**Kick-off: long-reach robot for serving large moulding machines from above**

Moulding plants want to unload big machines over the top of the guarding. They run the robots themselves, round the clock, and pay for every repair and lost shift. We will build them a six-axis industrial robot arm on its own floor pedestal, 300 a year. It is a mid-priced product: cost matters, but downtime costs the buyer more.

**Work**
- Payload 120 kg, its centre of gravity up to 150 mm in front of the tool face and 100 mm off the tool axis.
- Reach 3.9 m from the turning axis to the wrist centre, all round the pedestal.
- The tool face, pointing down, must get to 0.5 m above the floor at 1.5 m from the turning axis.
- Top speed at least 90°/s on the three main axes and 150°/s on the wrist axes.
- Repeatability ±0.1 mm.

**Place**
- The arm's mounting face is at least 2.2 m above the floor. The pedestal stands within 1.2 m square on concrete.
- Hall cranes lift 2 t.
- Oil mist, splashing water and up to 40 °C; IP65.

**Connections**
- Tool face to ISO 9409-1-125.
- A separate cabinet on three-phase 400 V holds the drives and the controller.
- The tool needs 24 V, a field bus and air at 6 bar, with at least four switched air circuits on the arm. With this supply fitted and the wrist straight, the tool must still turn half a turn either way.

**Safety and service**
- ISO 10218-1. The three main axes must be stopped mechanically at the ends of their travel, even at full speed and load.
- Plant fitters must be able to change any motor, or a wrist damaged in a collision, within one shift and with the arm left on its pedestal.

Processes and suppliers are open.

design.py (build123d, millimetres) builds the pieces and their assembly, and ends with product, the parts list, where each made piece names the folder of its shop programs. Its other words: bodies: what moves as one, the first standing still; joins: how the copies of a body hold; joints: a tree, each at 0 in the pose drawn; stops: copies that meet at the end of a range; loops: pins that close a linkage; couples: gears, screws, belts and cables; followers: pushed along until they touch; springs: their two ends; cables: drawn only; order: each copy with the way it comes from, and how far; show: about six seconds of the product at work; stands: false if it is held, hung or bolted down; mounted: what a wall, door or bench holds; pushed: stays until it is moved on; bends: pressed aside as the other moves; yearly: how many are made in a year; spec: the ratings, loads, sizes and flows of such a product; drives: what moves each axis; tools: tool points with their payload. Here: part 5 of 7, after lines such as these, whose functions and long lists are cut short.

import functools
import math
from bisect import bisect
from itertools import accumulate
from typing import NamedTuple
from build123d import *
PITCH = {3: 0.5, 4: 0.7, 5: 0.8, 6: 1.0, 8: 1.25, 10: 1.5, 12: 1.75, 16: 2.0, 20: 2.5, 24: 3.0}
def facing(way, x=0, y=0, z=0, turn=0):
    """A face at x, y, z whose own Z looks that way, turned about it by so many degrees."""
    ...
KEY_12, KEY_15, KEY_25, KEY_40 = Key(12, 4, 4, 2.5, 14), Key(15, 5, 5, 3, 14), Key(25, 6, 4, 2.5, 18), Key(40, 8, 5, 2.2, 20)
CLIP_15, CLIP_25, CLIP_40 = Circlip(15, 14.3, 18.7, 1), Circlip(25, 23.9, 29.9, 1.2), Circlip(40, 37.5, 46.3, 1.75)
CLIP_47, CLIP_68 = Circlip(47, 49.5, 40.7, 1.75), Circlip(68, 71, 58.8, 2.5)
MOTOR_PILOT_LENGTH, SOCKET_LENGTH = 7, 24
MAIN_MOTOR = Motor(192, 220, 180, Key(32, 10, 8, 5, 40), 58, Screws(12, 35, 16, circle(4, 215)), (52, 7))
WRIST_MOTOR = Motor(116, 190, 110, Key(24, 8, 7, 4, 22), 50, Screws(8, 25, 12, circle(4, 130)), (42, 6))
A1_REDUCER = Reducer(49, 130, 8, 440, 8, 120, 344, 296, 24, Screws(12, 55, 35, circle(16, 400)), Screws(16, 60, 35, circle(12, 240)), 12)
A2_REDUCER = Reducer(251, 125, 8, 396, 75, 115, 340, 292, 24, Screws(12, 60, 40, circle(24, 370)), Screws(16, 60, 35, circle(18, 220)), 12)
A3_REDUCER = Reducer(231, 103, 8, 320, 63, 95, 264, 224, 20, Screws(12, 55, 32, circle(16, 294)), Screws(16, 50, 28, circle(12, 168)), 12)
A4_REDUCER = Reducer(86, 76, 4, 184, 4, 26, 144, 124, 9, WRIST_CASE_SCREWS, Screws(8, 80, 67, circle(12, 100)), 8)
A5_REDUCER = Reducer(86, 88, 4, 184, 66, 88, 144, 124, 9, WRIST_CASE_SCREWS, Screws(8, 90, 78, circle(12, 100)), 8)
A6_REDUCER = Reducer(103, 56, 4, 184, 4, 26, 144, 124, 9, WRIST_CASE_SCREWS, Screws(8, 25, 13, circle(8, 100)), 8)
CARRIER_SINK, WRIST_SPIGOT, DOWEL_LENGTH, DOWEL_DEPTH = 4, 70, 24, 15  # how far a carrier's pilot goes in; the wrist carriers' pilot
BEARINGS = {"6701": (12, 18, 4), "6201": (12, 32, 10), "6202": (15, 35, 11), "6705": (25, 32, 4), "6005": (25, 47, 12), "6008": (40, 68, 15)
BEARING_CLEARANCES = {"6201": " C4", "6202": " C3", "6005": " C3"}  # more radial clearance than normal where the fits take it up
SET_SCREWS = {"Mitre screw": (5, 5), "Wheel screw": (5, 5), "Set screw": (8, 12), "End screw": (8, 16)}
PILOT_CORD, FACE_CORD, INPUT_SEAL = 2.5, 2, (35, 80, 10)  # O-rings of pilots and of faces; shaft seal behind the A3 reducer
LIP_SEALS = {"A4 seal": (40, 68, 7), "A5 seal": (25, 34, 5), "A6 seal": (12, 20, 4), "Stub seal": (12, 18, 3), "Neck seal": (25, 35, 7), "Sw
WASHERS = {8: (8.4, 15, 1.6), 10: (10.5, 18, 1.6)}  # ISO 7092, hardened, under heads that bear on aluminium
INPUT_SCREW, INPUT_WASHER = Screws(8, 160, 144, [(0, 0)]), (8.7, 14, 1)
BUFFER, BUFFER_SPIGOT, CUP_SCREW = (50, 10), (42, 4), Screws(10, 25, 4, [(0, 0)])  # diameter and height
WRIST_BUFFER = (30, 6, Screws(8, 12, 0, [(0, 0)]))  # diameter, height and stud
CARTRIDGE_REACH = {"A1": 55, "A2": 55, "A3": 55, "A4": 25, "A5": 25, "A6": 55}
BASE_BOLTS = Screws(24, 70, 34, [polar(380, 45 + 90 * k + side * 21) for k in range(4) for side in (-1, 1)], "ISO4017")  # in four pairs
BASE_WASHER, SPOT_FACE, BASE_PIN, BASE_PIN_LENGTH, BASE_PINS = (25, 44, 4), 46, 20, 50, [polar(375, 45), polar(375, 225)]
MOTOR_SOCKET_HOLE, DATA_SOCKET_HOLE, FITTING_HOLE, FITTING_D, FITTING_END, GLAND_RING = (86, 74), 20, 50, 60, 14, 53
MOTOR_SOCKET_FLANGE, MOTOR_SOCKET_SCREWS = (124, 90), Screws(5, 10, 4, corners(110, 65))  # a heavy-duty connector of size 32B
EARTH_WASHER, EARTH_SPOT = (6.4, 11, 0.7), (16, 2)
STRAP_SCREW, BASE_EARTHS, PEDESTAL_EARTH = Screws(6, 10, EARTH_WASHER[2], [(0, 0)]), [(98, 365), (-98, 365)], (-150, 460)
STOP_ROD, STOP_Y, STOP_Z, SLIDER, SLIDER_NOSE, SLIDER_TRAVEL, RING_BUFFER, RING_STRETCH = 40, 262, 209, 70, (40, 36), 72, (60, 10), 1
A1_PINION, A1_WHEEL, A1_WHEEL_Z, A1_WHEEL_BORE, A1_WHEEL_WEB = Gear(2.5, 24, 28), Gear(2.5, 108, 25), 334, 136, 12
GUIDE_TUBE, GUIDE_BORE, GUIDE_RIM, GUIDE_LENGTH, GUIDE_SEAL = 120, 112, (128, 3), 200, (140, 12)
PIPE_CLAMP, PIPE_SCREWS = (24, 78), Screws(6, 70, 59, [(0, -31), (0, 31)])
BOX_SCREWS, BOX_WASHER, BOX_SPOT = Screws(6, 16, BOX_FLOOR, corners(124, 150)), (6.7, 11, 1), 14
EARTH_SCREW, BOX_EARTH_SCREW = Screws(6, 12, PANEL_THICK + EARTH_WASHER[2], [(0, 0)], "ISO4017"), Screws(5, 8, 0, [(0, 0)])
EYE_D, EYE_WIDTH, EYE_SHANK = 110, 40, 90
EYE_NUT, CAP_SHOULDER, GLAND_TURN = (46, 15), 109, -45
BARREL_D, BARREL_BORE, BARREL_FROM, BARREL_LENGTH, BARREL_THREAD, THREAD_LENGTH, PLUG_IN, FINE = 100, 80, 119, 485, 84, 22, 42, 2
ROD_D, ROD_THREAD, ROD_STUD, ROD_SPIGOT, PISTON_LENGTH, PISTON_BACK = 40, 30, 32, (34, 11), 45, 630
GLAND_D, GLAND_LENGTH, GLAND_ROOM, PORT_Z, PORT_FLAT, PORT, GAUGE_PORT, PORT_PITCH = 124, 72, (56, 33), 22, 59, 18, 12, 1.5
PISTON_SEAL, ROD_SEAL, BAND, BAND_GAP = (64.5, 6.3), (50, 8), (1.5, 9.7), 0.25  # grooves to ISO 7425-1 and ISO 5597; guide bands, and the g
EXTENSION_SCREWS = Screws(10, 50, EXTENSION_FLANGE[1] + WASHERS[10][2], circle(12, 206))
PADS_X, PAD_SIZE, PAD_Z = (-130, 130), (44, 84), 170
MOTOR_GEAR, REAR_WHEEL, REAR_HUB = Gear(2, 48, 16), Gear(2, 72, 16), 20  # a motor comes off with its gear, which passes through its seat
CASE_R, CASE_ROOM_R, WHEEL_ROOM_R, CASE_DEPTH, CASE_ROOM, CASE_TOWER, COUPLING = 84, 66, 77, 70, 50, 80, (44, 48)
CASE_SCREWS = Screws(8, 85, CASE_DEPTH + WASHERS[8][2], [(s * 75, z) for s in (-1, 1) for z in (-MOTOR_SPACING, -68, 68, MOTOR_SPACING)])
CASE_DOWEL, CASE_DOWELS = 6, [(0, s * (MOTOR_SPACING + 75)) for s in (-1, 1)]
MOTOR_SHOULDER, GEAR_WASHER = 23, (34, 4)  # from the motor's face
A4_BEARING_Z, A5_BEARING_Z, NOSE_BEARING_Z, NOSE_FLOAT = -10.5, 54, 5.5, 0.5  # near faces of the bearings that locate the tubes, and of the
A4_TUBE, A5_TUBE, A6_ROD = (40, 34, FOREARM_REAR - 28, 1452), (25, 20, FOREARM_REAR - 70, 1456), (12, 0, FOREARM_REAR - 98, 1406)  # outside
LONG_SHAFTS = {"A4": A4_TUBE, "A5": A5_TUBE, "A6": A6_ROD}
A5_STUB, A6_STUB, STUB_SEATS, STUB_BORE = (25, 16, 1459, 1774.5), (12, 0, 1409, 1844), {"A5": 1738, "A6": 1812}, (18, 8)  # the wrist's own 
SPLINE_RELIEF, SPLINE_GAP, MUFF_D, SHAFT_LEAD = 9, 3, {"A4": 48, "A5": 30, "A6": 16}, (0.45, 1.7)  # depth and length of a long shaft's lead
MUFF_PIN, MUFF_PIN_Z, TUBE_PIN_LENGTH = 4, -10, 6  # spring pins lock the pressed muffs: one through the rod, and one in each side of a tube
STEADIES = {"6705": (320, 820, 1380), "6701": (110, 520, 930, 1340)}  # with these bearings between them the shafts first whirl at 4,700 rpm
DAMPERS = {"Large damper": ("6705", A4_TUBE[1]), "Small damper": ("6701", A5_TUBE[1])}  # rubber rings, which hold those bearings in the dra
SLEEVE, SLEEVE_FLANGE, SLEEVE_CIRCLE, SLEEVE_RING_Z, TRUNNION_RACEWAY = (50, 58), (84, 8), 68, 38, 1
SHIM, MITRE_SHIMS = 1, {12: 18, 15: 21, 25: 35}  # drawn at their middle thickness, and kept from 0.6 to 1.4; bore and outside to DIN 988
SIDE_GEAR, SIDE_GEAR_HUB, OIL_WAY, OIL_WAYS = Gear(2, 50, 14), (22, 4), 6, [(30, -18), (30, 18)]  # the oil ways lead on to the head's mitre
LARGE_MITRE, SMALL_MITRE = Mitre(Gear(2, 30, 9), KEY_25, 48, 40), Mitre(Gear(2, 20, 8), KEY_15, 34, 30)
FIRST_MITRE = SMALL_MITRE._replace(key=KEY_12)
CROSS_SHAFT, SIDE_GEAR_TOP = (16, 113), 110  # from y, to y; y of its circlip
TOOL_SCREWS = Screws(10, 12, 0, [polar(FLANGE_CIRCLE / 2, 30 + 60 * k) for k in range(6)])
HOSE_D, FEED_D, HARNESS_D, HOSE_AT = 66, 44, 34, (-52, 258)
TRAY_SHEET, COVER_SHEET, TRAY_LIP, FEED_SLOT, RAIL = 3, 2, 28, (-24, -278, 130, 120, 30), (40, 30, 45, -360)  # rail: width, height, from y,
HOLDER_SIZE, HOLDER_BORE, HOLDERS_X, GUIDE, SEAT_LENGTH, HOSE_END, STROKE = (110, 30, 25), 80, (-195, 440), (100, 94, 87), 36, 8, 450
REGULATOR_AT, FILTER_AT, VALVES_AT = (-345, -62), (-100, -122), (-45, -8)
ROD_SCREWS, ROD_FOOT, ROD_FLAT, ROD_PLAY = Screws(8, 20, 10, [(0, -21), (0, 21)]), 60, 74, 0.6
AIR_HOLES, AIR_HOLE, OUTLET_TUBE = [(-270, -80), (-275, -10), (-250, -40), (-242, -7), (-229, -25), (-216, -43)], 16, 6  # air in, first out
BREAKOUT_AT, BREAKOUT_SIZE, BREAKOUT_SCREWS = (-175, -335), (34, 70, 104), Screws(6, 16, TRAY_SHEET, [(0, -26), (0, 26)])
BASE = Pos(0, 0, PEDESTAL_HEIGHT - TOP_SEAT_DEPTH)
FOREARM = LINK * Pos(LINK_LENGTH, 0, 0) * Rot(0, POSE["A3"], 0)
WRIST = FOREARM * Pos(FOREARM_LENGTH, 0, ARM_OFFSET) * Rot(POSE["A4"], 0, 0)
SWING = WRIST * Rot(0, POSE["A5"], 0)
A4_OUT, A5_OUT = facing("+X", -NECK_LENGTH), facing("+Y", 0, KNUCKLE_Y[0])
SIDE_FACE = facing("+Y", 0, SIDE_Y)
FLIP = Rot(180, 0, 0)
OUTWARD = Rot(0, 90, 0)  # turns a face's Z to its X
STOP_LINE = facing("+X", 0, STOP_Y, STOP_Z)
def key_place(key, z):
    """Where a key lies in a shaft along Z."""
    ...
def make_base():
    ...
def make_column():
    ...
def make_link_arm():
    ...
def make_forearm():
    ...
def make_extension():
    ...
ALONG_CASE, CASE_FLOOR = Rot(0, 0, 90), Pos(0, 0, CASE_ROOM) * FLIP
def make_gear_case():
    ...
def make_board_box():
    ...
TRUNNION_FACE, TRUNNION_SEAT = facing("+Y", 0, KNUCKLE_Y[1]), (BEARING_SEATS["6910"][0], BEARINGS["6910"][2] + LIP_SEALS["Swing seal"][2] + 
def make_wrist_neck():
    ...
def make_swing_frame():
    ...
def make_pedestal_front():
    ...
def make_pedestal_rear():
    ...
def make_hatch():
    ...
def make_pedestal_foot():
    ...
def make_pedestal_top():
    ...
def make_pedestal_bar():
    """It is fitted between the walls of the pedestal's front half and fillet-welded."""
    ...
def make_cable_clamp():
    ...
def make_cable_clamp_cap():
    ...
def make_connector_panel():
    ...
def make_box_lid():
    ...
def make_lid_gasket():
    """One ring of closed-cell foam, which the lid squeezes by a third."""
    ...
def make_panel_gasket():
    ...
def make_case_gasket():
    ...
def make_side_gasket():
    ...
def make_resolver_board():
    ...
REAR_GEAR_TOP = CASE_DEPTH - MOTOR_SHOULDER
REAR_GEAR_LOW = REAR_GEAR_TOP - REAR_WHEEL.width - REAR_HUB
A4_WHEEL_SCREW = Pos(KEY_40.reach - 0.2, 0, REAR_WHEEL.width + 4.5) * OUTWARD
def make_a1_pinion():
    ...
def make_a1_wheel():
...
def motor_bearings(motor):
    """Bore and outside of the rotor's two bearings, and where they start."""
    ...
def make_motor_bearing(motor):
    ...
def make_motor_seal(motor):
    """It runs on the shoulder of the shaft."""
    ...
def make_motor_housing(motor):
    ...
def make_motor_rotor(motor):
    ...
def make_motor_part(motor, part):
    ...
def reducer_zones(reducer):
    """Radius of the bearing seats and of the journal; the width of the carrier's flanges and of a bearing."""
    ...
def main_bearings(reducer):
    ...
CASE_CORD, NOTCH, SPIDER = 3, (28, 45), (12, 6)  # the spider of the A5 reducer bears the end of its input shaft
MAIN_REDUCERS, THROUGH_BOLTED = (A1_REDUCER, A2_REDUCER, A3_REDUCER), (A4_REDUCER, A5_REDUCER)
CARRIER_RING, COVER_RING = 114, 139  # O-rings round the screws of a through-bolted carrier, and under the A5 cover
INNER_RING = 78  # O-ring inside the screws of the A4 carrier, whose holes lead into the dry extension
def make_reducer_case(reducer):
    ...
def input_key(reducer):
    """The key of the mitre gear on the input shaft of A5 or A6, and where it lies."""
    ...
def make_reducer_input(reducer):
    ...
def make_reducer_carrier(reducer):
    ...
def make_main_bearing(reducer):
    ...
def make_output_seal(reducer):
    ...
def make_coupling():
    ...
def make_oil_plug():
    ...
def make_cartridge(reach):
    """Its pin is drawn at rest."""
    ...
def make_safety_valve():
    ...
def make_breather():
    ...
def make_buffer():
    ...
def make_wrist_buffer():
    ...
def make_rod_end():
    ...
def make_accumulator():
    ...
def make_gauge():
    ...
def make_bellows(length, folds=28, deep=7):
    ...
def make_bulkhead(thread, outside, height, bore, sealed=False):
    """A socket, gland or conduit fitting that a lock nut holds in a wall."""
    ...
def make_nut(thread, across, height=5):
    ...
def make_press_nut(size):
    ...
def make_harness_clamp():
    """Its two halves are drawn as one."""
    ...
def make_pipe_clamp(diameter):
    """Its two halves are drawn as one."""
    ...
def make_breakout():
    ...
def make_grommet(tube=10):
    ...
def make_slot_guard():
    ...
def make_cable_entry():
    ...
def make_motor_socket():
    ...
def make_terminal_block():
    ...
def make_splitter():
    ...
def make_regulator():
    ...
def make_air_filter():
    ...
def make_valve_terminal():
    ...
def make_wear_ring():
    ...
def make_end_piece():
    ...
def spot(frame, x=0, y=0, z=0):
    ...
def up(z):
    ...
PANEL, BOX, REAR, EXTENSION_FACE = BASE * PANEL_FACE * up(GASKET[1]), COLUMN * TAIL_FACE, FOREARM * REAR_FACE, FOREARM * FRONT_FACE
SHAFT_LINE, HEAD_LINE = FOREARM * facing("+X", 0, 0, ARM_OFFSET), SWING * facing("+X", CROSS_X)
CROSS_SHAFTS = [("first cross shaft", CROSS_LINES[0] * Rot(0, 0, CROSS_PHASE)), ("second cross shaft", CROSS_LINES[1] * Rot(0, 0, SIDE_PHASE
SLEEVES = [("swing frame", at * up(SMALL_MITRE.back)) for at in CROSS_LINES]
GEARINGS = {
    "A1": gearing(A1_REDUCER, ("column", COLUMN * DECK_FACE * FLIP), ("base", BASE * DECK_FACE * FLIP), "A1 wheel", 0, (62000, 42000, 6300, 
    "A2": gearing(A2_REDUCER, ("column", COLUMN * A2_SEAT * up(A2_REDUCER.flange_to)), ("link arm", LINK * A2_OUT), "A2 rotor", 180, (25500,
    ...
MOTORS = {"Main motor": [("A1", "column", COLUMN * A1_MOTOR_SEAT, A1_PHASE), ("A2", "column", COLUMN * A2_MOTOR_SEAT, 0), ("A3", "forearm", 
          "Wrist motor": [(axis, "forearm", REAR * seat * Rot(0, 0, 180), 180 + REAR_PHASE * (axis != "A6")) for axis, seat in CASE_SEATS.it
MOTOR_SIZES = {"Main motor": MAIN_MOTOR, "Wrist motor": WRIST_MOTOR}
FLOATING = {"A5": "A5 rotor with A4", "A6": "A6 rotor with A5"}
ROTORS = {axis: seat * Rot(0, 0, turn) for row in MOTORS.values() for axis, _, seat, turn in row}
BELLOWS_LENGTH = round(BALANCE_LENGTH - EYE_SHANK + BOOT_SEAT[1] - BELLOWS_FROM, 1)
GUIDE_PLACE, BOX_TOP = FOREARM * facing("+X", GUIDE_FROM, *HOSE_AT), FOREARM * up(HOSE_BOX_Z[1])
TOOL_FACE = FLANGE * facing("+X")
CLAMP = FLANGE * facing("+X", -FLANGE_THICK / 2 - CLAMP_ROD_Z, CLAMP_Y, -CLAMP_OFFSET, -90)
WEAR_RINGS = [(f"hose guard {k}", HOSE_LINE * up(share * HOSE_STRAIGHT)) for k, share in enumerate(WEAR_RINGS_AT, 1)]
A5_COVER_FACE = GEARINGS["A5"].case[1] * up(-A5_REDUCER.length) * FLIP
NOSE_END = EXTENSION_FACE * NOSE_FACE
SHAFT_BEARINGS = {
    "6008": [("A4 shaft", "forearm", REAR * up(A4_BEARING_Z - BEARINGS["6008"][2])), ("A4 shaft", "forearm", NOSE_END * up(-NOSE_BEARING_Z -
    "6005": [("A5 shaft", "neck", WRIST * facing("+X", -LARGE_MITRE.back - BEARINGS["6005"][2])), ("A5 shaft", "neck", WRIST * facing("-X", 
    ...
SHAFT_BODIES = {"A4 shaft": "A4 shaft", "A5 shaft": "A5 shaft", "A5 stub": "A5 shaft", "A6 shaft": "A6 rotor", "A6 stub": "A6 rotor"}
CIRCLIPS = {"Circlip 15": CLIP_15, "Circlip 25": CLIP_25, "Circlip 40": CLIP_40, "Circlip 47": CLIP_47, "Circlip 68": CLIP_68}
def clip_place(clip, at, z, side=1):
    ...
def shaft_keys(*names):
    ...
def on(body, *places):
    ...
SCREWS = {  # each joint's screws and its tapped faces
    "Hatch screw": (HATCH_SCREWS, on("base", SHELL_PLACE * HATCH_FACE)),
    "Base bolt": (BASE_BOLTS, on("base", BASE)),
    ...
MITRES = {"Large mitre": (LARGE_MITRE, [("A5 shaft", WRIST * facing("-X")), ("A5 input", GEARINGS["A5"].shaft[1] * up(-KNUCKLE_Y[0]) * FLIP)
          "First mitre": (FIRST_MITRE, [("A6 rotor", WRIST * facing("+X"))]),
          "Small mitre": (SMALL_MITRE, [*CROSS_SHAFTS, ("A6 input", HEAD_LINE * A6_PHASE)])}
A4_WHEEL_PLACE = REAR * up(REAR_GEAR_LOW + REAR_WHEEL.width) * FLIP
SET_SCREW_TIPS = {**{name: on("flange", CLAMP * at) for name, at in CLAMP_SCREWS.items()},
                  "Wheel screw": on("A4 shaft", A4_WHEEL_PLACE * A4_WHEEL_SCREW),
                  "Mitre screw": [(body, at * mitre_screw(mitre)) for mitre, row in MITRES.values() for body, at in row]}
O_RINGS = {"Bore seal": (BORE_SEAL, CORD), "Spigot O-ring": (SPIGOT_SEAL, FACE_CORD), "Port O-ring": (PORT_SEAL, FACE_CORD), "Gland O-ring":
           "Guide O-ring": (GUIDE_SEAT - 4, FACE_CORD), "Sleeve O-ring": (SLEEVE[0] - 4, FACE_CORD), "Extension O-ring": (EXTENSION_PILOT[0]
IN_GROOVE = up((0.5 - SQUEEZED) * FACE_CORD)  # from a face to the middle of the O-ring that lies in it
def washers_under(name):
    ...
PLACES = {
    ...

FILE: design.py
    "Case sword pin": on("forearm", REAR * Pos(*CASE_DOWELS[1], -DOWEL_LENGTH / 2) * ALONG_CASE),
    "Motor gear": [("A4 rotor", ROTORS["A4"] * up(REAR_GEAR_LOW - CASE_DEPTH)), ("A5 rotor", ROTORS["A5"] * up(-MOTOR_SHOULDER) * FLIP)],
    "Gear washer": [(f"{axis} rotor", ROTORS[axis] * up(REAR_GEAR_LOW - CASE_DEPTH) * FLIP) for axis in ("A4", "A5")],
    "Extension washer": washers_under("Extension screw"),
    "Case washer": washers_under("Gear case screw"),
    "A4 wheel": on("A4 shaft", A4_WHEEL_PLACE),
    "A5 wheel": on("A5 shaft", REAR * up(REAR_GEAR_TOP - REAR_WHEEL.width)),
    "Coupling": on("A6 rotor", ROTORS["A6"] * up(-MOTOR_SHOULDER - COUPLING[1])),
    **{name: on(body, SHAFT_LINE) for name, body in SHAFT_BODIES.items()},
    **{f"{axis} muff": on(SHAFT_BODIES[f"{axis} shaft"], SHAFT_LINE * up(stock[3])) for axis, stock in LONG_SHAFTS.items()},
    "Tube pin": [(f"{axis} shaft", SHAFT_LINE * muff_pin_line(LONG_SHAFTS[axis][3]) * turn * up(min(LONG_SHAFTS[axis][1] / 2, MUFF_D[axis] / 2 - TUBE_PIN_LENGTH)))
                 for axis in ("A4", "A5") for turn in (Location(), FLIP)],
    "Rod pin": on("A6 rotor", SHAFT_LINE * muff_pin_line(A6_ROD[3]) * up(-MUFF_D["A6"] / 2)),
    "Circlip 15": [(body, clip_place(CLIP_15, at, SIDE_GEAR_TOP)) for body, at in CROSS_SHAFTS],
    "Circlip 25": on("A5 shaft", *[clip_place(CLIP_25, SHAFT_LINE, *at) for at in A5_CLIPS]),
    "Circlip 40": on("A4 shaft", *[clip_place(CLIP_40, SHAFT_LINE, *at) for at in A4_CLIPS]) + on("base", *[clip_place(CLIP_40, BASE * STOP_LINE, side * STOP_CLIP, side) for side in (-1, 1)]),
    "Circlip 47": on("forearm", clip_place(CLIP_47, REAR * CASE_FLOOR, CASE_ROOM - A5_BEARING_Z)),
    "Circlip 68": on("forearm", clip_place(CLIP_68, REAR, A4_BEARING_Z), clip_place(CLIP_68, NOSE_END, NOSE_FLOAT - NOSE_BEARING_Z)),
    "A4 seal": on("forearm", REAR * up(-LIP_SEALS["A4 seal"][2])),
    "A5 seal": on("A4 shaft", SHAFT_LINE * up(A4_TUBE[2] + 1)),
    "A6 seal": on("A5 shaft", SHAFT_LINE * up(A5_TUBE[2] + 1)),
    "Stub seal": on("A5 shaft", SHAFT_LINE * up(A5_STUB[2] + 0.5)),
    **{name: [(body, at) for _, body, at in SHAFT_BEARINGS[bearing][:len(STEADIES[bearing])]] for name, (bearing, _) in DAMPERS.items()},
    "Neck seal": on("neck", WRIST * A4_OUT * up(CARRIER_SINK - 1.5 - LIP_SEALS["Neck seal"][2])),
    "A4 inner O-ring": on("neck", WRIST * A4_OUT * IN_GROOVE),
    "Swing seal": on("neck", WRIST * TRUNNION_FACE * up(-LIP_SEALS["Swing seal"][2])),
    "Large key": shaft_keys("A4 shaft"),
    "Middle key": shaft_keys("A5 shaft", "A5 stub") + on("A5 input", GEARINGS["A5"].shaft[1] * key_place(*input_key(A5_REDUCER))),
    "Rod key": shaft_keys("A6 shaft", "A6 stub"),
    "Small key": [(body, at * key_place(KEY_15, z)) for body, at in CROSS_SHAFTS for z in CROSS_KEYS] + on("A6 input", GEARINGS["A6"].shaft[1] * key_place(*input_key(A6_REDUCER))),
    "Wrist neck": on("neck", WRIST),
    "Neck cap": on("neck", WRIST * facing("+X", SMALL_MITRE.back)),
    **{name: row for name, (_, row) in MITRES.items()},
    **{f"{name} shim": [(body, at * up(mitre.back - SHIM)) for body, at in row] for name, (mitre, row) in MITRES.items()},
    "Cross shaft": CROSS_SHAFTS,
    "Bearing sleeve": SLEEVES,
    "Sleeve shim": SCREWS["Sleeve screw"][1],
    "Sleeve O-ring": [(body, at * up(SLEEVE_RING_Z)) for body, at in SLEEVES],
    "Side gear": [(body, at * up(SIDE_GEAR_TOP) * FLIP) for body, at in CROSS_SHAFTS],
    "Swing frame": on("swing frame", SWING),
    "A5 cover": on("swing frame", A5_COVER_FACE),
    "A5 cover O-ring": on("swing frame", A5_COVER_FACE * IN_GROOVE),
    "Side gasket": on("swing frame", SWING * SIDE_FACE),
    "Side cover": on("swing frame", SWING * SIDE_FACE),
    "Tool flange": on("flange", TOOL_FACE),
    "Hose rail": on("forearm", *[FOREARM * Pos(x, 0, PAD_Z) for x in PADS_X]),
    "Hose tray": on("forearm", FOREARM),
    "Hose cover": on("forearm", FOREARM),
    "Tunnel cover": on("forearm", FOREARM),
    "Valve frame": on("forearm", FOREARM),
    "Guide holder": on("forearm", *[FOREARM * at for at in HOLDERS]),
    "Spring guide": on("forearm", GUIDE_PLACE),
    "Spring seat": on("spring seat", GUIDE_PLACE),
    "Return spring": on("forearm", GUIDE_PLACE * up(SEAT_LENGTH)),
    "Outlet ring": on("forearm", GUIDE_PLACE * up(SEAT_LENGTH + SPRING_LENGTH)),
    "Splitter": on("forearm", FOREARM * SPLITTER_FACE),
    "Breakout": SCREWS["Breakout screw"][1],
    "Regulator": on("forearm", BOX_TOP * Pos(*REGULATOR_AT, COVER_SHEET)),
    "Air filter": on("forearm", BOX_TOP * Pos(*FILTER_AT, COVER_SHEET)),
    "Valve terminal": on("forearm", BOX_TOP * Pos(*VALVES_AT, COVER_SHEET)),
    "Wear ring": WEAR_RINGS,
    "Holder rod": on("flange", TOOL_FACE * ROD_SEAT * OUTWARD.inverse()),
    "Hose clamp": on("flange", CLAMP),
    "End piece": on("flange", CLAMP * FLIP)}
for name, (screws, faces) in SCREWS.items():
    PLACES[name] = [(body, at * Pos(*point, screws.grip)) for body, at in faces for point in screws.points]
for name, tips in SET_SCREW_TIPS.items():
    PLACES[name] = [(body, at * up(SET_SCREWS[name][1])) for body, at in tips]
for name, seats in SHAFT_BEARINGS.items():
    PLACES[f"Bearing {name} inner"], PLACES[f"Bearing {name} outer"] = [[(seat[k], seat[2]) for seat in seats] for k in (0, 1)]
for name, row in MOTORS.items():
    PLACES |= {f"{name} {part}": [(body, seat) for _, body, seat, _ in row] for part in ("housing", "stator", "brake", "resolver")}
    PLACES[f"{name} rotor"] = [(f"{axis} rotor", ROTORS[axis]) for axis, *_ in row]
    PLACES[f"{name} bearing"] = [(FLOATING.get(axis, body) if k == 0 else body, seat * up(z)) for axis, body, seat, _ in row for k, z in enumerate(motor_bearings(MOTOR_SIZES[name])[2])]
    PLACES[f"{name} O-ring"] = [(body, seat * up(-MOTOR_PILOT_LENGTH / 2)) for _, body, seat, _ in row]
    PLACES[f"{name} seal"] = [(body, seat * up(-MOTOR_PILOT_LENGTH)) for _, body, seat, _ in row]
for axis, (reducer, (body, case), carrier, shaft, _) in GEARINGS.items():
    PLACES |= {f"{axis} reducer case": [(body, case)], f"{axis} reducer carrier": [carrier], f"{axis} reducer input": [shaft],
               f"{axis} main bearing": on(body, *[case * up(z) for z in main_bearings(reducer)]), f"{axis} output seal": on(body, case * up(2 - reducer.gap - reducer_zones(reducer)[2] - 1))}
    if reducer is not A5_REDUCER:
        PLACES[f"{axis} case O-ring"] = on(body, case * up(-reducer.flange_to - 4))
    if reducer in THROUGH_BOLTED:
        PLACES[f"{axis} carrier O-ring"] = on(carrier[0], carrier[1] * IN_GROOVE)
    PLACES.setdefault("Main dowel" if reducer in MAIN_REDUCERS else "Wrist dowel", []).append((carrier[0], carrier[1] * Pos(*reducer.dowel_at[0], -DOWEL_LENGTH / 2)))


def placed(name):
    return [at for _, at in PLACES[name]]


def screw(name):
    screws = SCREWS[name][0]
    return make_screw(screws.norm, screws.size, screws.length)


if __name__ == "__main__":
    assembly = Compound(children=[
        placed("Pedestal foot")[0] * make_pedestal_foot(),  # Pedestal foot-1
        placed("Pedestal front")[0] * make_pedestal_front(),  # Pedestal front-1
        placed("Pedestal rear")[0] * make_pedestal_rear(),  # Pedestal rear-1
        placed("Pedestal top")[0] * make_pedestal_top(),  # Pedestal top-1
        placed("Pedestal bar")[0] * make_pedestal_bar(),  # Pedestal bar-1
        placed("Hatch")[0] * make_hatch(),  # Hatch-1
        placed("Base")[0] * make_base(),  # Base-1
        placed("Base pin")[0] * make_dowel(BASE_PIN, BASE_PIN_LENGTH),  # Base pin-1
        placed("Sword pin")[0] * make_sword_pin(BASE_PIN, BASE_PIN_LENGTH),  # Sword pin-1
        placed("Stop rod")[0] * make_stop_rod(),  # Stop rod-1
        placed("Stop slider")[0] * make_stop_slider(),  # Stop slider-1
        *[at * make_ring(STOP_ROD - RING_STRETCH, *RING_BUFFER) for at in placed("Ring buffer")],  # Ring buffer
        *[at * make_turret_cup() for at in placed("Turret cup")],  # Turret cup
        *[at * make_ring(*EARTH_WASHER) for at in placed("Earth washer")],  # Earth washer
        placed("Panel gasket")[0] * make_panel_gasket(),  # Panel gasket-1
        *[at * make_ring(*BASE_WASHER) for at in placed("Base washer")],  # Base washer
        placed("Connector panel")[0] * make_connector_panel(),  # Connector panel-1
        placed("Motor socket")[0] * make_motor_socket(),  # Motor socket-1
        placed("Data socket")[0] * make_bulkhead(DATA_SOCKET_HOLE, 26, 28, 12),  # Data socket-1
        placed("Data socket nut")[0] * make_nut(DATA_SOCKET_HOLE, 24),  # Data socket nut-1
        *[at * make_press_nut(MOTOR_SOCKET_SCREWS.size) for at in placed("Socket nut")],  # Socket nut
        placed("Earth nut")[0] * make_nut(EARTH_SCREW.size, 10, 5.2),  # Earth nut-1
        placed("Conduit fitting")[0] * make_bulkhead(FITTING_HOLE, FITTING_D, 30, FEED_D, sealed=True),  # Conduit fitting-1
        *[at * make_bulkhead(FITTING_HOLE, FITTING_D, 30, HARNESS_D, sealed=True) for at in placed("Cable gland")],  # Cable gland
        *[at * make_o_ring(*O_RINGS["Gland O-ring"]) for at in placed("Gland O-ring")],  # Gland O-ring
        *[at * make_nut(FITTING_HOLE, 55) for at in placed("Fitting nut")],  # Fitting nut
        placed("Guide tube")[0] * make_guide_tube(),  # Guide tube-1
        placed("Guide O-ring")[0] * make_o_ring(*O_RINGS["Guide O-ring"]),  # Guide O-ring-1
        placed("Guide seal")[0] * make_lip_seal(GUIDE_TUBE, *GUIDE_SEAL),  # Guide seal-1
        placed("Column")[0] * make_column(),  # Column-1
        placed("A1 wheel")[0] * make_a1_wheel(),  # A1 wheel-1
        placed("A1 pinion")[0] * make_a1_pinion(),  # A1 pinion-1
        placed("Pinion washer")[0] * make_pinion_washer(),  # Pinion washer-1
        placed("Input washer")[0] * make_ring(*INPUT_WASHER),  # Input washer-1
        placed("Board box")[0] * make_board_box(),  # Board box-1
        *[at * make_ring(*BOX_WASHER) for at in placed("Box washer")],  # Box washer
        placed("Lid gasket")[0] * make_lid_gasket(),  # Lid gasket-1
        placed("Box lid")[0] * make_box_lid(),  # Box lid-1
        placed("Cable entry")[0] * make_cable_entry(),  # Cable entry-1
        *[at * make_press_nut(COVER_SCREW.size) for at in placed("Press nut")],  # Press nut
        *[at * make_grommet() for at in placed("Grommet")],  # Grommet
        *[at * make_grommet(OUTLET_TUBE) for at in placed("Outlet grommet")],  # Outlet grommet
        placed("Resolver board")[0] * make_resolver_board(),  # Resolver board-1
        placed("Terminal block")[0] * make_terminal_block(),  # Terminal block-1
        placed("Link arm")[0] * make_link_arm(),  # Link arm-1
        placed("Shoulder cover")[0] * make_shoulder_cover(),  # Shoulder cover-1
        *[at * make_shoulder_cup() for at in placed("Shoulder cup")],  # Shoulder cup
        *[at * make_elbow_cup() for at in placed("Elbow cup")],  # Elbow cup
        *[at * make_buffer() for at in placed("Buffer")],  # Buffer
        *[at * make_wrist_buffer() for at in placed("Wrist buffer")],  # Wrist buffer
        *[at * make_cable_clamp() for at in placed("Cable clamp")],  # Cable clamp
        *[at * make_cable_clamp_cap() for at in placed("Cable clamp cap")],  # Cable clamp cap
        *[at * make_harness_clamp() for at in placed("Harness clamp")],  # Harness clamp
        placed("Column clamp")[0] * make_pipe_clamp(HARNESS_D),  # Column clamp-1
        placed("Elbow clamp")[0] * make_pipe_clamp(HARNESS_D),  # Elbow clamp-1
        *[at * make_pipe_clamp(FEED_D) for at in placed("Feed clamp")],  # Feed clamp
        *[at * make_press_nut(PIPE_SCREWS.size) for at in placed("Clamp nut")],  # Clamp nut
        placed("Slot guard")[0] * make_slot_guard(),  # Slot guard-1
        *[at * make_oil_plug() for at in placed("Oil plug")],  # Oil plug
        *[at * make_cartridge(CARTRIDGE_REACH["A1"]) for at in placed("Zeroing cartridge")],  # Zeroing cartridge
        *[at * make_cartridge(CARTRIDGE_REACH["A4"]) for at in placed("Wrist cartridge")],  # Wrist cartridge
        placed("Zeroing pin")[0] * make_zeroing_pin(),  # Zeroing pin-1
        *[at * make_pivot_pin() for at in placed("Pivot pin")],  # Pivot pin
        *[at * make_pin_washer() for at in placed("Pin washer")],  # Pin washer
        *[at * make_rod_end() for at in placed("Rod end")],  # Rod end
        placed("End cap")[0] * make_end_cap(),  # End cap-1
        placed("Eye nut")[0] * make_nut(ROD_THREAD, *EYE_NUT),  # Eye nut-1
        placed("Barrel")[0] * make_barrel(),  # Barrel-1
        placed("Gland")[0] * make_gland(),  # Gland-1
        placed("Piston rod")[0] * make_piston_rod(),  # Piston rod-1
        placed("Piston")[0] * make_piston(),  # Piston-1
        *[at * make_o_ring(*O_RINGS["Bore seal"]) for at in placed("Bore seal")],  # Bore seal
        placed("Spigot O-ring")[0] * make_o_ring(*O_RINGS["Spigot O-ring"]),  # Spigot O-ring-1
        placed("Piston seal")[0] * make_piston_seal(),  # Piston seal-1
        *[at * make_band(BARREL_BORE - 2 * BAND[0]) for at in placed("Piston band")],  # Piston band
        placed("Rod seal")[0] * make_lip_seal(ROD_D, ROD_SEAL[0], ROD_SEAL[1] - 0.7),  # Rod seal-1
        placed("Rod band")[0] * make_band(ROD_D),  # Rod band-1
        placed("Safety valve")[0] * make_safety_valve(),  # Safety valve-1
        placed("Breather")[0] * make_breather(),  # Breather-1
        *[at * make_accumulator() for at in placed("Accumulator")],  # Accumulator

        *[at * make_o_ring(*O_RINGS["Port O-ring"]) for at in placed("Port O-ring")],  # Port O-ring
        placed("Pressure gauge")[0] * make_gauge(),  # Pressure gauge-1
        placed("Bellows")[0] * make_bellows(BELLOWS_LENGTH),  # Bellows-1
        placed("Forearm")[0] * make_forearm(),  # Forearm-1
        placed("Extension")[0] * make_extension(),  # Extension-1
        placed("Input seal")[0] * make_lip_seal(*INPUT_SEAL),  # Input seal-1
        placed("Extension O-ring")[0] * make_o_ring(*O_RINGS["Extension O-ring"]),  # Extension O-ring-1
        placed("Case gasket")[0] * make_case_gasket(),  # Case gasket-1
        placed("Gear case")[0] * make_gear_case(),  # Gear case-1
        placed("Case dowel")[0] * make_dowel(CASE_DOWEL, DOWEL_LENGTH),  # Case dowel-1
        placed("Case sword pin")[0] * make_sword_pin(CASE_DOWEL, DOWEL_LENGTH),  # Case sword pin-1
        *[at * make_motor_gear() for at in placed("Motor gear")],  # Motor gear
        *[at * make_gear_washer() for at in placed("Gear washer")],  # Gear washer
        *[at * make_ring(*WASHERS[EXTENSION_SCREWS.size]) for at in placed("Extension washer")],  # Extension washer
        *[at * make_ring(*WASHERS[CASE_SCREWS.size]) for at in placed("Case washer")],  # Case washer
        placed("A4 wheel")[0] * make_a4_wheel(),  # A4 wheel-1
        placed("A5 wheel")[0] * make_a5_wheel(),  # A5 wheel-1
        placed("Coupling")[0] * make_coupling(),  # Coupling-1
        placed("A4 shaft")[0] * make_a4_shaft(),  # A4 shaft-1
        placed("A5 shaft")[0] * make_a5_shaft(),  # A5 shaft-1
        placed("A6 shaft")[0] * make_a6_shaft(),  # A6 shaft-1
        placed("A5 stub")[0] * make_a5_stub(),  # A5 stub-1
        placed("A6 stub")[0] * make_a6_stub(),  # A6 stub-1
        placed("A4 muff")[0] * make_a4_muff(),  # A4 muff-1
        placed("A5 muff")[0] * make_a5_muff(),  # A5 muff-1
        placed("A6 muff")[0] * make_a6_muff(),  # A6 muff-1
        *[at * make_spring_pin(TUBE_PIN_LENGTH) for at in placed("Tube pin")],  # Tube pin
        placed("Rod pin")[0] * make_spring_pin(MUFF_D["A6"]),  # Rod pin-1
        *[at * make_circlip(CLIP_15) for at in placed("Circlip 15")],  # Circlip 15
        *[at * make_circlip(CLIP_25) for at in placed("Circlip 25")],  # Circlip 25
        *[at * make_circlip(CLIP_40) for at in placed("Circlip 40")],  # Circlip 40
        placed("Circlip 47")[0] * make_circlip(CLIP_47),  # Circlip 47-1
        *[at * make_circlip(CLIP_68) for at in placed("Circlip 68")],  # Circlip 68
        placed("A4 seal")[0] * make_lip_seal(*LIP_SEALS["A4 seal"]),  # A4 seal-1
        placed("A5 seal")[0] * make_lip_seal(*LIP_SEALS["A5 seal"]),  # A5 seal-1
        placed("A6 seal")[0] * make_lip_seal(*LIP_SEALS["A6 seal"]),  # A6 seal-1
        placed("Stub seal")[0] * make_lip_seal(*LIP_SEALS["Stub seal"]),  # Stub seal-1
        *[at * make_damper(*DAMPERS["Large damper"]) for at in placed("Large damper")],  # Large damper
        *[at * make_damper(*DAMPERS["Small damper"]) for at in placed("Small damper")],  # Small damper
        placed("Neck seal")[0] * make_lip_seal(*LIP_SEALS["Neck seal"]),  # Neck seal-1
        placed("Swing seal")[0] * make_lip_seal(*LIP_SEALS["Swing seal"]),  # Swing seal-1
        placed("Large key")[0] * make_key(KEY_40),  # Large key-1
        *[at * make_key(KEY_25) for at in placed("Middle key")],  # Middle key
        *[at * make_key(KEY_12) for at in placed("Rod key")],  # Rod key
        *[at * make_key(KEY_15) for at in placed("Small key")],  # Small key
        placed("Wrist neck")[0] * make_wrist_neck(),  # Wrist neck-1
        placed("Neck cap")[0] * make_neck_cap(),  # Neck cap-1
        *[at * make_mitre(LARGE_MITRE) for at in placed("Large mitre")],  # Large mitre
        placed("First mitre")[0] * make_mitre(FIRST_MITRE),  # First mitre-1
        *[at * make_mitre(SMALL_MITRE) for at in placed("Small mitre")],  # Small mitre
        *[at * make_mitre_shim(LARGE_MITRE.key) for at in placed("Large mitre shim")],  # Large mitre shim
        placed("First mitre shim")[0] * make_mitre_shim(FIRST_MITRE.key),  # First mitre shim-1
        *[at * make_mitre_shim(SMALL_MITRE.key) for at in placed("Small mitre shim")],  # Small mitre shim
        *[at * make_cross_shaft() for at in placed("Cross shaft")],  # Cross shaft
        *[at * make_bearing_sleeve() for at in placed("Bearing sleeve")],  # Bearing sleeve
        *[at * make_sleeve_shim() for at in placed("Sleeve shim")],  # Sleeve shim
        *[at * make_o_ring(*O_RINGS["Sleeve O-ring"]) for at in placed("Sleeve O-ring")],  # Sleeve O-ring
        *[at * make_side_gear() for at in placed("Side gear")],  # Side gear
        placed("Swing frame")[0] * make_swing_frame(),  # Swing frame-1
        placed("A5 cover")[0] * make_a5_cover(),  # A5 cover-1
        placed("A5 cover O-ring")[0] * make_o_ring(COVER_RING, FACE_CORD),  # A5 cover O-ring-1
        placed("Side gasket")[0] * make_side_gasket(),  # Side gasket-1
        placed("Side cover")[0] * make_side_cover(),  # Side cover-1
        placed("Tool flange")[0] * make_tool_flange(),  # Tool flange-1
        *[at * make_hose_rail() for at in placed("Hose rail")],  # Hose rail
        placed("Hose tray")[0] * make_hose_tray(),  # Hose tray-1
        placed("Hose cover")[0] * make_hose_cover(),  # Hose cover-1
        placed("Tunnel cover")[0] * make_tunnel_cover(),  # Tunnel cover-1
        placed("Valve frame")[0] * make_valve_frame(),  # Valve frame-1
        *[at * make_guide_holder() for at in placed("Guide holder")],  # Guide holder
        placed("Spring guide")[0] * make_spring_guide(),  # Spring guide-1
        placed("Spring seat")[0] * make_spring_seat(),  # Spring seat-1
        placed("Return spring")[0] * make_return_spring(),  # Return spring-1
        placed("Outlet ring")[0] * make_outlet_ring(),  # Outlet ring-1
        placed("Splitter")[0] * make_splitter(),  # Splitter-1
        placed("Breakout")[0] * make_breakout(),  # Breakout-1
        placed("Regulator")[0] * make_regulator(),  # Regulator-1
        placed("Air filter")[0] * make_air_filter(),  # Air filter-1
        placed("Valve terminal")[0] * make_valve_terminal(),  # Valve terminal-1
        *[at * make_wear_ring() for at in placed("Wear ring")],  # Wear ring
        placed("Holder rod")[0] * make_holder_rod(),  # Holder rod-1
        placed("Hose clamp")[0] * make_hose_clamp(),  # Hose clamp-1
        placed("End piece")[0] * make_end_piece(),  # End piece-1
        *[at * screw("Hatch screw") for at in placed("Hatch screw")],  # Hatch screw
        *[at * screw("Base bolt") for at in placed("Base bolt")],  # Base bolt
        *[at * screw("Panel screw") for at in placed("Panel screw")],  # Panel screw
        *[at * screw("Socket screw") for at in placed("Socket screw")],  # Socket screw
        placed("Earth bolt")[0] * screw("Earth bolt"),  # Earth bolt-1
        *[at * screw("Strap screw") for at in placed("Strap screw")],  # Strap screw
        placed("Pinion screw")[0] * screw("Pinion screw"),  # Pinion screw-1
        placed("Input screw")[0] * screw("Input screw"),  # Input screw-1
        *[at * screw("Cup screw") for at in placed("Cup screw")],  # Cup screw
        *[at * screw("Sleeve screw") for at in placed("Sleeve screw")],  # Sleeve screw
        *[at * screw("A1 wheel screw") for at in placed("A1 wheel screw")],  # A1 wheel screw
        *[at * screw("A1 case screw") for at in placed("A1 case screw")],  # A1 case screw
        *[at * screw("A2 case screw") for at in placed("A2 case screw")],  # A2 case screw
        *[at * screw("A3 case screw") for at in placed("A3 case screw")],  # A3 case screw
        *[at * screw("A4 case screw") for at in placed("A4 case screw")],  # A4 case screw
        *[at * screw("A5 case screw") for at in placed("A5 case screw")],  # A5 case screw
        *[at * screw("A6 case screw") for at in placed("A6 case screw")],  # A6 case screw
        *[at * screw("A1 carrier screw") for at in placed("A1 carrier screw")],  # A1 carrier screw
        *[at * screw("A2 carrier screw") for at in placed("A2 carrier screw")],  # A2 carrier screw
        *[at * screw("A3 carrier screw") for at in placed("A3 carrier screw")],  # A3 carrier screw
        *[at * screw("A4 carrier screw") for at in placed("A4 carrier screw")],  # A4 carrier screw
        *[at * screw("A5 carrier screw") for at in placed("A5 carrier screw")],  # A5 carrier screw
        *[at * screw("A6 carrier screw") for at in placed("A6 carrier screw")],  # A6 carrier screw
        *[at * screw("Main motor screw") for at in placed("Main motor screw")],  # Main motor screw
        *[at * screw("Wrist motor screw") for at in placed("Wrist motor screw")],  # Wrist motor screw
        *[at * screw("Box screw") for at in placed("Box screw")],  # Box screw
        *[at * screw("Lid screw") for at in placed("Lid screw")],  # Lid screw
        *[at * screw("Board screw") for at in placed("Board screw")],  # Board screw
        *[at * screw("Terminal screw") for at in placed("Terminal screw")],  # Terminal screw
        *[at * screw("Earth screw") for at in placed("Earth screw")],  # Earth screw
        *[at * screw("Cable clamp screw") for at in placed("Cable clamp screw")],  # Cable clamp screw
        *[at * screw("Clamp cap screw") for at in placed("Clamp cap screw")],  # Clamp cap screw
        *[at * screw("Harness screw") for at in placed("Harness screw")],  # Harness screw
        *[at * screw("Pipe screw") for at in placed("Pipe screw")],  # Pipe screw
        *[at * screw("Shoulder cover screw") for at in placed("Shoulder cover screw")],  # Shoulder cover screw
        *[at * screw("Pin screw") for at in placed("Pin screw")],  # Pin screw
        *[at * screw("Extension screw") for at in placed("Extension screw")],  # Extension screw
        *[at * screw("Gear case screw") for at in placed("Gear case screw")],  # Gear case screw
        *[at * screw("Gear screw") for at in placed("Gear screw")],  # Gear screw
        *[at * screw("A5 cover screw") for at in placed("A5 cover screw")],  # A5 cover screw
        *[at * screw("Side cover screw") for at in placed("Side cover screw")],  # Side cover screw
        *[at * screw("Rail screw") for at in placed("Rail screw")],  # Rail screw
        *[at * screw("Tray screw") for at in placed("Tray screw")],  # Tray screw
        *[at * screw("Holder screw") for at in placed("Holder screw")],  # Holder screw
        *[at * screw("Splitter screw") for at in placed("Splitter screw")],  # Splitter screw
        *[at * screw("Breakout screw") for at in placed("Breakout screw")],  # Breakout screw
        *[at * screw("Rod screw") for at in placed("Rod screw")],  # Rod screw
        *[at * screw("Cover screw") for at in placed("Cover screw")],  # Cover screw
        *[at * screw("Frame screw") for at in placed("Frame screw")],  # Frame screw
        *[at * screw("Top screw") for at in placed("Top screw")],  # Top screw
        *[at * screw("Unit screw") for at in placed("Unit screw")],  # Unit screw
        placed("Wheel screw")[0] * make_set_screw(*SET_SCREWS["Wheel screw"]),  # Wheel screw-1
        placed("Set screw")[0] * make_set_screw(*SET_SCREWS["Set screw"]),  # Set screw-1
        placed("End screw")[0] * make_set_screw(*SET_SCREWS["End screw"]),  # End screw-1
        *[at * make_set_screw(*SET_SCREWS["Mitre screw"]) for at in placed("Mitre screw")],  # Mitre screw
        *[at * make_bearing("6008", "inner") for at in placed("Bearing 6008 inner")],  # Bearing 6008 inner
        *[at * make_bearing("6008", "outer") for at in placed("Bearing 6008 outer")],  # Bearing 6008 outer
        *[at * make_bearing("6005", "inner") for at in placed("Bearing 6005 inner")],  # Bearing 6005 inner
        *[at * make_bearing("6005", "outer") for at in placed("Bearing 6005 outer")],  # Bearing 6005 outer
        *[at * make_bearing("6705", "inner") for at in placed("Bearing 6705 inner")],  # Bearing 6705 inner
        *[at * make_bearing("6705", "outer") for at in placed("Bearing 6705 outer")],  # Bearing 6705 outer
        *[at * make_bearing("6701", "inner") for at in placed("Bearing 6701 inner")],  # Bearing 6701 inner
        *[at * make_bearing("6701", "outer") for at in placed("Bearing 6701 outer")],  # Bearing 6701 outer
        placed("Bearing 6201 inner")[0] * make_bearing("6201", "inner"),  # Bearing 6201 inner-1
        placed("Bearing 6201 outer")[0] * make_bearing("6201", "outer"),  # Bearing 6201 outer-1
        *[at * make_bearing("6202", "inner") for at in placed("Bearing 6202 inner")],  # Bearing 6202 inner
        *[at * make_bearing("6202", "outer") for at in placed("Bearing 6202 outer")],  # Bearing 6202 outer
        placed("Bearing 6910 inner")[0] * make_bearing("6910", "inner", TRUNNION_RACEWAY),  # Bearing 6910 inner-1
        placed("Bearing 6910 outer")[0] * make_bearing("6910", "outer", TRUNNION_RACEWAY),  # Bearing 6910 outer-1
        *[at * make_motor_housing(MAIN_MOTOR) for at in placed("Main motor housing")],  # Main motor housing
        *[at * make_motor_part(MAIN_MOTOR, "stator") for at in placed("Main motor stator")],  # Main motor stator
        *[at * make_motor_part(MAIN_MOTOR, "brake") for at in placed("Main motor brake")],  # Main motor brake
        *[at * make_motor_part(MAIN_MOTOR, "resolver") for at in placed("Main motor resolver")],  # Main motor resolver
        *[at * make_motor_rotor(MAIN_MOTOR) for at in placed("Main motor rotor")],  # Main motor rotor
        *[at * make_motor_bearing(MAIN_MOTOR) for at in placed("Main motor bearing")],  # Main motor bearing
        *[at * make_o_ring(MAIN_MOTOR.pilot - 4, PILOT_CORD) for at in placed("Main motor O-ring")],  # Main motor O-ring
        *[at * make_motor_seal(MAIN_MOTOR) for at in placed("Main motor seal")],  # Main motor seal
        *[at * make_motor_housing(WRIST_MOTOR) for at in placed("Wrist motor housing")],  # Wrist motor housing
        *[at * make_motor_part(WRIST_MOTOR, "stator") for at in placed("Wrist motor stator")],  # Wrist motor stator
        *[at * make_motor_part(WRIST_MOTOR, "brake") for at in placed("Wrist motor brake")],  # Wrist motor brake
        *[at * make_motor_part(WRIST_MOTOR, "resolver") for at in placed("Wrist motor resolver")],  # Wrist motor resolver
        *[at * make_motor_rotor(WRIST_MOTOR) for at in placed("Wrist motor rotor")],  # Wrist motor rotor
        *[at * make_motor_bearing(WRIST_MOTOR) for at in placed("Wrist motor bearing")],  # Wrist motor bearing
        *[at * make_o_ring(WRIST_MOTOR.pilot - 4, PILOT_CORD) for at in placed("Wrist motor O-ring")],  # Wrist motor O-ring
        *[at * make_motor_seal(WRIST_MOTOR) for at in placed("Wrist motor seal")],  # Wrist motor seal
        placed("A1 reducer case")[0] * make_reducer_case(A1_REDUCER),  # A1 reducer case-1
        placed("A1 reducer carrier")[0] * make_reducer_carrier(A1_REDUCER),  # A1 reducer carrier-1
        placed("A1 reducer input")[0] * make_reducer_input(A1_REDUCER),  # A1 reducer input-1
        *[at * make_main_bearing(A1_REDUCER) for at in placed("A1 main bearing")],  # A1 main bearing
        placed("A1 output seal")[0] * make_output_seal(A1_REDUCER),  # A1 output seal-1
        placed("A1 case O-ring")[0] * make_o_ring(A1_REDUCER.body - 5, CASE_CORD),  # A1 case O-ring-1
        *[at * make_sword_pin(A1_REDUCER.dowel, DOWEL_LENGTH) for at in placed("Main dowel")],  # Main dowel
        placed("A2 reducer case")[0] * make_reducer_case(A2_REDUCER),  # A2 reducer case-1
        placed("A2 reducer carrier")[0] * make_reducer_carrier(A2_REDUCER),  # A2 reducer carrier-1
        placed("A2 reducer input")[0] * make_reducer_input(A2_REDUCER),  # A2 reducer input-1
        *[at * make_main_bearing(A2_REDUCER) for at in placed("A2 main bearing")],  # A2 main bearing
        placed("A2 output seal")[0] * make_output_seal(A2_REDUCER),  # A2 output seal-1
        placed("A2 case O-ring")[0] * make_o_ring(A2_REDUCER.body - 5, CASE_CORD),  # A2 case O-ring-1
        placed("A3 reducer case")[0] * make_reducer_case(A3_REDUCER),  # A3 reducer case-1
        placed("A3 reducer carrier")[0] * make_reducer_carrier(A3_REDUCER),  # A3 reducer carrier-1
        placed("A3 reducer input")[0] * make_reducer_input(A3_REDUCER),  # A3 reducer input-1
        *[at * make_main_bearing(A3_REDUCER) for at in placed("A3 main bearing")],  # A3 main bearing
        placed("A3 output seal")[0] * make_output_seal(A3_REDUCER),  # A3 output seal-1
        placed("A3 case O-ring")[0] * make_o_ring(A3_REDUCER.body - 5, CASE_CORD),  # A3 case O-ring-1
        placed("A4 reducer case")[0] * make_reducer_case(A4_REDUCER),  # A4 reducer case-1
        placed("A4 reducer carrier")[0] * make_reducer_carrier(A4_REDUCER),  # A4 reducer carrier-1
        placed("A4 reducer input")[0] * make_reducer_input(A4_REDUCER),  # A4 reducer input-1
        *[at * make_main_bearing(A4_REDUCER) for at in placed("A4 main bearing")],  # A4 main bearing
        placed("A4 output seal")[0] * make_output_seal(A4_REDUCER),  # A4 output seal-1
        placed("A4 case O-ring")[0] * make_o_ring(A4_REDUCER.body - 5, CASE_CORD),  # A4 case O-ring-1
        placed("A4 carrier O-ring")[0] * make_o_ring(CARRIER_RING, FACE_CORD),  # A4 carrier O-ring-1
        placed("A4 inner O-ring")[0] * make_o_ring(INNER_RING, FACE_CORD),  # A4 inner O-ring-1
        *[at * make_sword_pin(A4_REDUCER.dowel, DOWEL_LENGTH) for at in placed("Wrist dowel")],  # Wrist dowel
        placed("A5 reducer case")[0] * make_reducer_case(A5_REDUCER),  # A5 reducer case-1
        placed("A5 reducer carrier")[0] * make_reducer_carrier(A5_REDUCER),  # A5 reducer carrier-1
        placed("A5 reducer input")[0] * make_reducer_input(A5_REDUCER),  # A5 reducer input-1
        *[at * make_main_bearing(A5_REDUCER) for at in placed("A5 main bearing")],  # A5 main bearing
        placed("A5 output seal")[0] * make_output_seal(A5_REDUCER),  # A5 output seal-1
        placed("A5 carrier O-ring")[0] * make_o_ring(CARRIER_RING, FACE_CORD),  # A5 carrier O-ring-1
        placed("A6 reducer case")[0] * make_reducer_case(A6_REDUCER),  # A6 reducer case-1
        placed("A6 reducer carrier")[0] * make_reducer_carrier(A6_REDUCER),  # A6 reducer carrier-1
        placed("A6 reducer input")[0] * make_reducer_input(A6_REDUCER),  # A6 reducer input-1
        *[at * make_main_bearing(A6_REDUCER) for at in placed("A6 main bearing")],  # A6 main bearing
        placed("A6 output seal")[0] * make_output_seal(A6_REDUCER),  # A6 output seal-1
        placed("A6 case O-ring")[0] * make_o_ring(A6_REDUCER.body - 5, CASE_CORD),  # A6 case O-ring-1
    ])


# ======== The product

def copies(name, *numbers):
    return [f"{name}-{k}" for k in numbers or range(1, len(PLACES[name]) + 1)]


def place_of(copy):
    name, number = copy.rsplit("-", 1)
    return PLACES[name][int(number) - 1][1]


def thread(size, at, start, end, male=False, pitch=None):
    return {"male": male, "d": size, "pitch": pitch or PITCH[size], "from": spot(at, z=start), "to": spot(at, z=end)}


def threads(at, screws):
    return [thread(screws.size, at * Pos(*point), 0, -screws.depth) for point in screws.points]


ORANGE, BLACK, SLATE = "#ff6a14 paint", "#121214 paint", "#1c2e32 paint"
HERE = Location()
MADE = {
    ("mild steel S235", SLATE): ["Pedestal foot", "Pedestal front", "Pedestal rear", "Pedestal top", "Pedestal bar", "Hatch"],
    ("ductile iron", BLACK): ["Base", "Gland"],
    ("ductile iron", ORANGE): ["Column", "Link arm", "Wrist neck", "Swing frame"],
    ("aluminium A356", ORANGE): ["Forearm", "Extension", "Gear case"],
    ("aluminium A356", BLACK): ["Board box"],
    ("aluminium 6061-T6", ORANGE): ["Shoulder cover", "A5 cover", "Side cover"],
    ("steel C45", ORANGE): ["Neck cap"],
    ("alloy steel 42CrMo4", ORANGE): ["Tool flange"],
    ("steel DC01", BLACK): ["Connector panel", "Box lid", "Hose tray", "Hose cover", "Tunnel cover", "Valve frame"],
    ("FR4", "green plastic"): ["Resolver board"],
    ("mild steel S235", "blackened steel"): ["Turret cup", "Shoulder cup", "Elbow cup"],
    ("steel DC01", "steel"): ["Sleeve shim"],
    ("alloy steel 42CrMo4", "steel"): [*SHAFTS, "A4 muff", "A5 muff", "A6 muff", "Cross shaft", "Pivot pin"],
    ("alloy steel 42CrMo4", "blackened steel"): ["Stop rod", "Stop slider"],
    ("stainless steel 303", "steel"): ["Zeroing pin"],
    ("steel C45", "steel"): ["Guide tube", "Bearing sleeve", "Gear washer", "Pinion washer"],
    ("steel C45", "zinc steel"): ["Pin washer"],
    ("mild steel S235", "zinc steel"): ["Holder rod"],
    ("steel C45", BLACK): ["End cap"],
    ("structural steel S355", BLACK): ["Barrel"],
    ("steel C45", "chrome"): ["Piston rod"],
    ("cast iron", "cast iron"): ["Piston"],
    ("aluminium 6061-T6", "aluminium"): ["Hose rail", "Guide holder", "Spring guide", "Cable clamp", "Cable clamp cap"],
    ("aluminium 6061-T6", BLACK): ["Hose clamp"],
    ("acetal (POM)", "black plastic"): ["Spring seat", "Outlet ring"],
    ("spring steel", "steel"): ["Return spring"],
    ("rubber NBR", "black rubber"): ["Case gasket", "Side gasket", "Panel gasket"],
    ("foam", "black rubber"): ["Lid gasket"]}
PIECES = {name: {"folder": name.lower().replace(" ", "_"), "material": material, "finish": finish} for (material, finish), names in MADE.items() for name in names}
for name, planned in {
        "Barrel": [thread(BARREL_THREAD, at, 0, THREAD_LENGTH + 1, pitch=FINE) for at in (HERE, up(BARREL_LENGTH) * FLIP)],
        "End cap": [thread(BARREL_THREAD, up(BARREL_FROM), 4, THREAD_LENGTH, True, FINE), thread(ROD_THREAD, up(CAP_SHOULDER), -4, -CAP_STUD, True, FINE), *threads(VENT_SEAT, VENT)],
        "Gland": [thread(BARREL_THREAD, HERE, -4, -THREAD_LENGTH, True, FINE), *[thread(PORT, at, 0, -26, pitch=PORT_PITCH) for at in PORTS],
                  *[thread(GAUGE_PORT, at, 0, -20, pitch=PORT_PITCH) for at in (GAUGE_SEAT, RELIEF_SEAT)]],
        "Piston": [thread(ROD_THREAD, HERE, 0, PISTON_SEAT, pitch=FINE)],
        "Piston rod": [thread(ROD_THREAD, at, 4, ROD_STUD, True, FINE) for at in (up(-EYE_SHANK), up(SPIGOT_END) * FLIP)],
        "Tool flange": threads(ROD_SEAT, ROD_SCREWS) + threads(HERE, TOOL_SCREWS)}.items():
    PIECES[name]["threads"] = planned


def bought(name, material, finish, grams=None, *tapped_or_threaded):
    return {"bought": name, "material": material, "finish": finish, **({"grams": grams} if grams else {}), **({"threads": list(tapped_or_threaded)} if tapped_or_threaded else {})}


PIECES |= {name: {"bought": f"{s.norm} M{s.size}x{s.length}", "finish": "blackened steel"} for name, (s, _) in SCREWS.items()}
PIECES |= {name: {"bought": norm} for name, norm in {
    "Base pin": f"ISO2338 {BASE_PIN}x{BASE_PIN_LENGTH}", "Case dowel": f"ISO2338 {CASE_DOWEL}x{DOWEL_LENGTH}",
    "Base washer": f"ISO7089 M{BASE_BOLTS.size}", "Earth nut": f"ISO4032 M{EARTH_SCREW.size}",
    "Press nut": f"CLINCH M{COVER_SCREW.size}", "Socket nut": f"CLINCH M{MOTOR_SOCKET_SCREWS.size}", "Clamp nut": f"CLINCH M{PIPE_SCREWS.size}"}.items()}
PIECES |= {name: {"bought": f"ISO4026 M{size}x{length}"} for name, (size, length) in SET_SCREWS.items()}
PIECES |= {name: {"bought": f"ORING {bore}x{cord}"} for name, (bore, cord) in O_RINGS.items()}
# Every ball bearing has two rubber seals
PIECES |= {f"Bearing {name} {ring}": bought(f"ball bearing {name}-2RS" + BEARING_CLEARANCES.get(name, ""), "steel", "steel") for name in BEARINGS for ring in ("inner", "outer")}
PIECES |= {name: bought(f"parallel key DIN 6885 {key.width} x {key.height} x {key.length}", "steel", "steel") for name, key in (("Large key", KEY_40), ("Middle key", KEY_25), ("Small key", KEY_15), ("Rod key", KEY_12))}
PIECES |= {name: bought(f"hardened and lapped mitre gear, module {m.gear.module}, {m.gear.teeth} teeth, bore {m.key.shaft}", "steel", "steel", None, thread(SET_SCREWS["Mitre screw"][0], mitre_screw(m), 0, 5.5))
           for name, (m, _) in MITRES.items()}
PIECES |= {name: bought(f"case-hardened spur gear with ground teeth, quality 6, module {gear.module}, {gear.teeth} teeth, bore {key.shaft}", "steel", "steel")
           for name, gear, key in (("Motor gear", MOTOR_GEAR, WRIST_MOTOR.key), ("A4 wheel", REAR_WHEEL, KEY_40), ("A5 wheel", REAR_WHEEL, KEY_25), ("Side gear", SIDE_GEAR, KEY_15))}
PIECES |= {name: bought(f"case-hardened {kind} gear with ground teeth, quality 6, module {gear.module}, {gear.teeth} teeth, bore {bore}", "steel", "steel")
           for name, kind, gear, bore in (("A1 pinion", "input", A1_PINION, MAIN_MOTOR.key.shaft), ("A1 wheel", "centre", A1_WHEEL, A1_WHEEL_BORE))}
PIECES |= {f"{name} shim": bought(f"shim ring DIN 988 {m.key.shaft} x {MITRE_SHIMS[m.key.shaft]} x {SHIM}", "steel", "steel") for name, (m, _) in MITRES.items()}
PIECES |= {name: bought(f"spring pin ISO 8752 {MUFF_PIN} x {length}", "spring steel", "blackened steel") for name, length in (("Tube pin", TUBE_PIN_LENGTH), ("Rod pin", MUFF_D["A6"]))}
PIECES["A4 wheel"]["threads"] = [thread(SET_SCREWS["Wheel screw"][0], A4_WHEEL_SCREW, 0, 5)]
PIECES |= {name: bought(f"circlip DIN {471 if clip.groove < clip.seat else 472} {clip.seat} x {clip.thick}", "spring steel", "blackened steel") | {"flexible": True} for name, clip in CIRCLIPS.items()}
PIECES |= {name: bought("radial shaft seal {} x {} x {}".format(*sizes), "rubber FKM", "black rubber") for name, sizes in LIP_SEALS.items()}
PIECES |= {name: bought(f"rubber damping ring for a {bearing} bearing in a bore of {bore}", "rubber NBR", "black rubber") for name, (bearing, bore) in DAMPERS.items()}
PIECES |= {
    "Motor socket": bought("motor power inlet: keyed supply connector, size 32B, with flange gasket, IP67 on both sides, 9 poles 690 V 70 A, 9 poles 500 V 16 A, 12 brake poles 24 V, leading earth contact",
                           "aluminium", "grey paint", 620),
    "Data socket": bought("24 V supply and data inlet: keyed round connector with its own seal, IP67 on both sides, 17 poles, 3 A", "brass", "nickel", 60, thread(DATA_SOCKET_HOLE, HERE, 0, -FITTING_END, True, 1.5)),
    "Data socket nut": bought("lock nut M20 x 1.5", "brass", "nickel", 8, thread(DATA_SOCKET_HOLE, HERE, 0, 5, pitch=1.5)),
    "Conduit fitting": bought("conduit gland M50 x 1.5, IP68", "PA6", "black plastic", 50, thread(FITTING_HOLE, HERE, 0, -FITTING_END, True, 1.5)),
    "Cable gland": bought("cable gland M50 x 1.5, IP68", "PA6", "black plastic", 70, thread(FITTING_HOLE, HERE, 0, -FITTING_END, True, 1.5)),
    "Box washer": bought("bonded sealing washer M6", "steel", "zinc steel"),
    "Harness clamp": bought(f"twin hose clamp {HARNESS_D} / {FEED_D}", "PA6", "black plastic", 110),
    **{name: bought(f"hose clamp {HARNESS_D}", "PA6", "black plastic", 80) for name in ("Column clamp", "Elbow clamp")},

    "Slot guard": bought(f"edge protector for {TRAY_SHEET} mm sheet, cut from the roll", "rubber EPDM", "black rubber"),
    "Input washer": bought(f"bonded sealing washer M{INPUT_SCREW.size}", "steel", "zinc steel"),
    "Earth washer": bought(f"serrated washer DIN 6798 A M{STRAP_SCREW.size}", "spring steel", "zinc steel"),
    "Eye nut": bought(f"thin lock nut ISO 8675 M{ROD_THREAD} x {FINE}", "steel", "zinc steel", None, thread(ROD_THREAD, HERE, 0, EYE_NUT[1], pitch=FINE)),
    "Feed clamp": bought(f"hose clamp {FEED_D}", "PA6", "black plastic", 70),
    **{name: bought(f"flat-sided locating pin {diameter} x {length}, hardened", "steel", "steel") for name, diameter, length in (
        ("Sword pin", BASE_PIN, BASE_PIN_LENGTH), ("Main dowel", A1_REDUCER.dowel, DOWEL_LENGTH), ("Wrist dowel", A4_REDUCER.dowel, DOWEL_LENGTH), ("Case sword pin", CASE_DOWEL, DOWEL_LENGTH))},
    "Ring buffer": bought("polyurethane ring buffer {} x {} x {}".format(STOP_ROD - RING_STRETCH, *RING_BUFFER), "TPU", "black rubber"),
    "Extension washer": bought(f"hardened washer ISO 7092 M{EXTENSION_SCREWS.size}", "steel", "blackened steel"),
    "Case washer": bought(f"hardened washer ISO 7092 M{CASE_SCREWS.size}", "steel", "blackened steel"),
    "Breakout": bought(f"hose clamp {FEED_D} with a branch for five air tubes and a bus cable", "PA6", "black plastic", 180, *threads(HERE, BREAKOUT_SCREWS)),
    "Input seal": bought("radial shaft seal {} x {} x {}".format(*INPUT_SEAL), "rubber FKM", "black rubber", 60),
    "Fitting nut": bought("lock nut M50 x 1.5", "brass", "nickel", 28, thread(FITTING_HOLE, HERE, 0, 5, pitch=1.5)),
    "Guide seal": bought(f"radial shaft seal {GUIDE_TUBE} x {GUIDE_SEAL[0]} x {GUIDE_SEAL[1]}", "rubber NBR", "black rubber", 80),
    "Cable entry": bought("cable entry grommet for six cables", "rubber EPDM", "black rubber"),
    "Grommet": bought("grommet 10 x 16", "rubber EPDM", "black rubber"),
    "Outlet grommet": bought(f"grommet {OUTLET_TUBE} x {AIR_HOLE}", "rubber EPDM", "black rubber"),
    "Terminal block": bought("terminal block with six keyed plugs, 36 poles, 690 V 76 A", "PA6", "grey plastic", 750),
    "Buffer": bought("stop buffer {} x {}, polyurethane on a steel plate with spigot".format(*BUFFER), "TPU", "black rubber", 105),
    "Wrist buffer": bought("stop buffer {} x {}, polyurethane on a steel plate with M{.size} stud".format(*WRIST_BUFFER), "TPU", "black rubber", 18,
                           thread(WRIST_BUFFER[2].size, HERE, 0, -WRIST_BUFFER[2].length, True)),
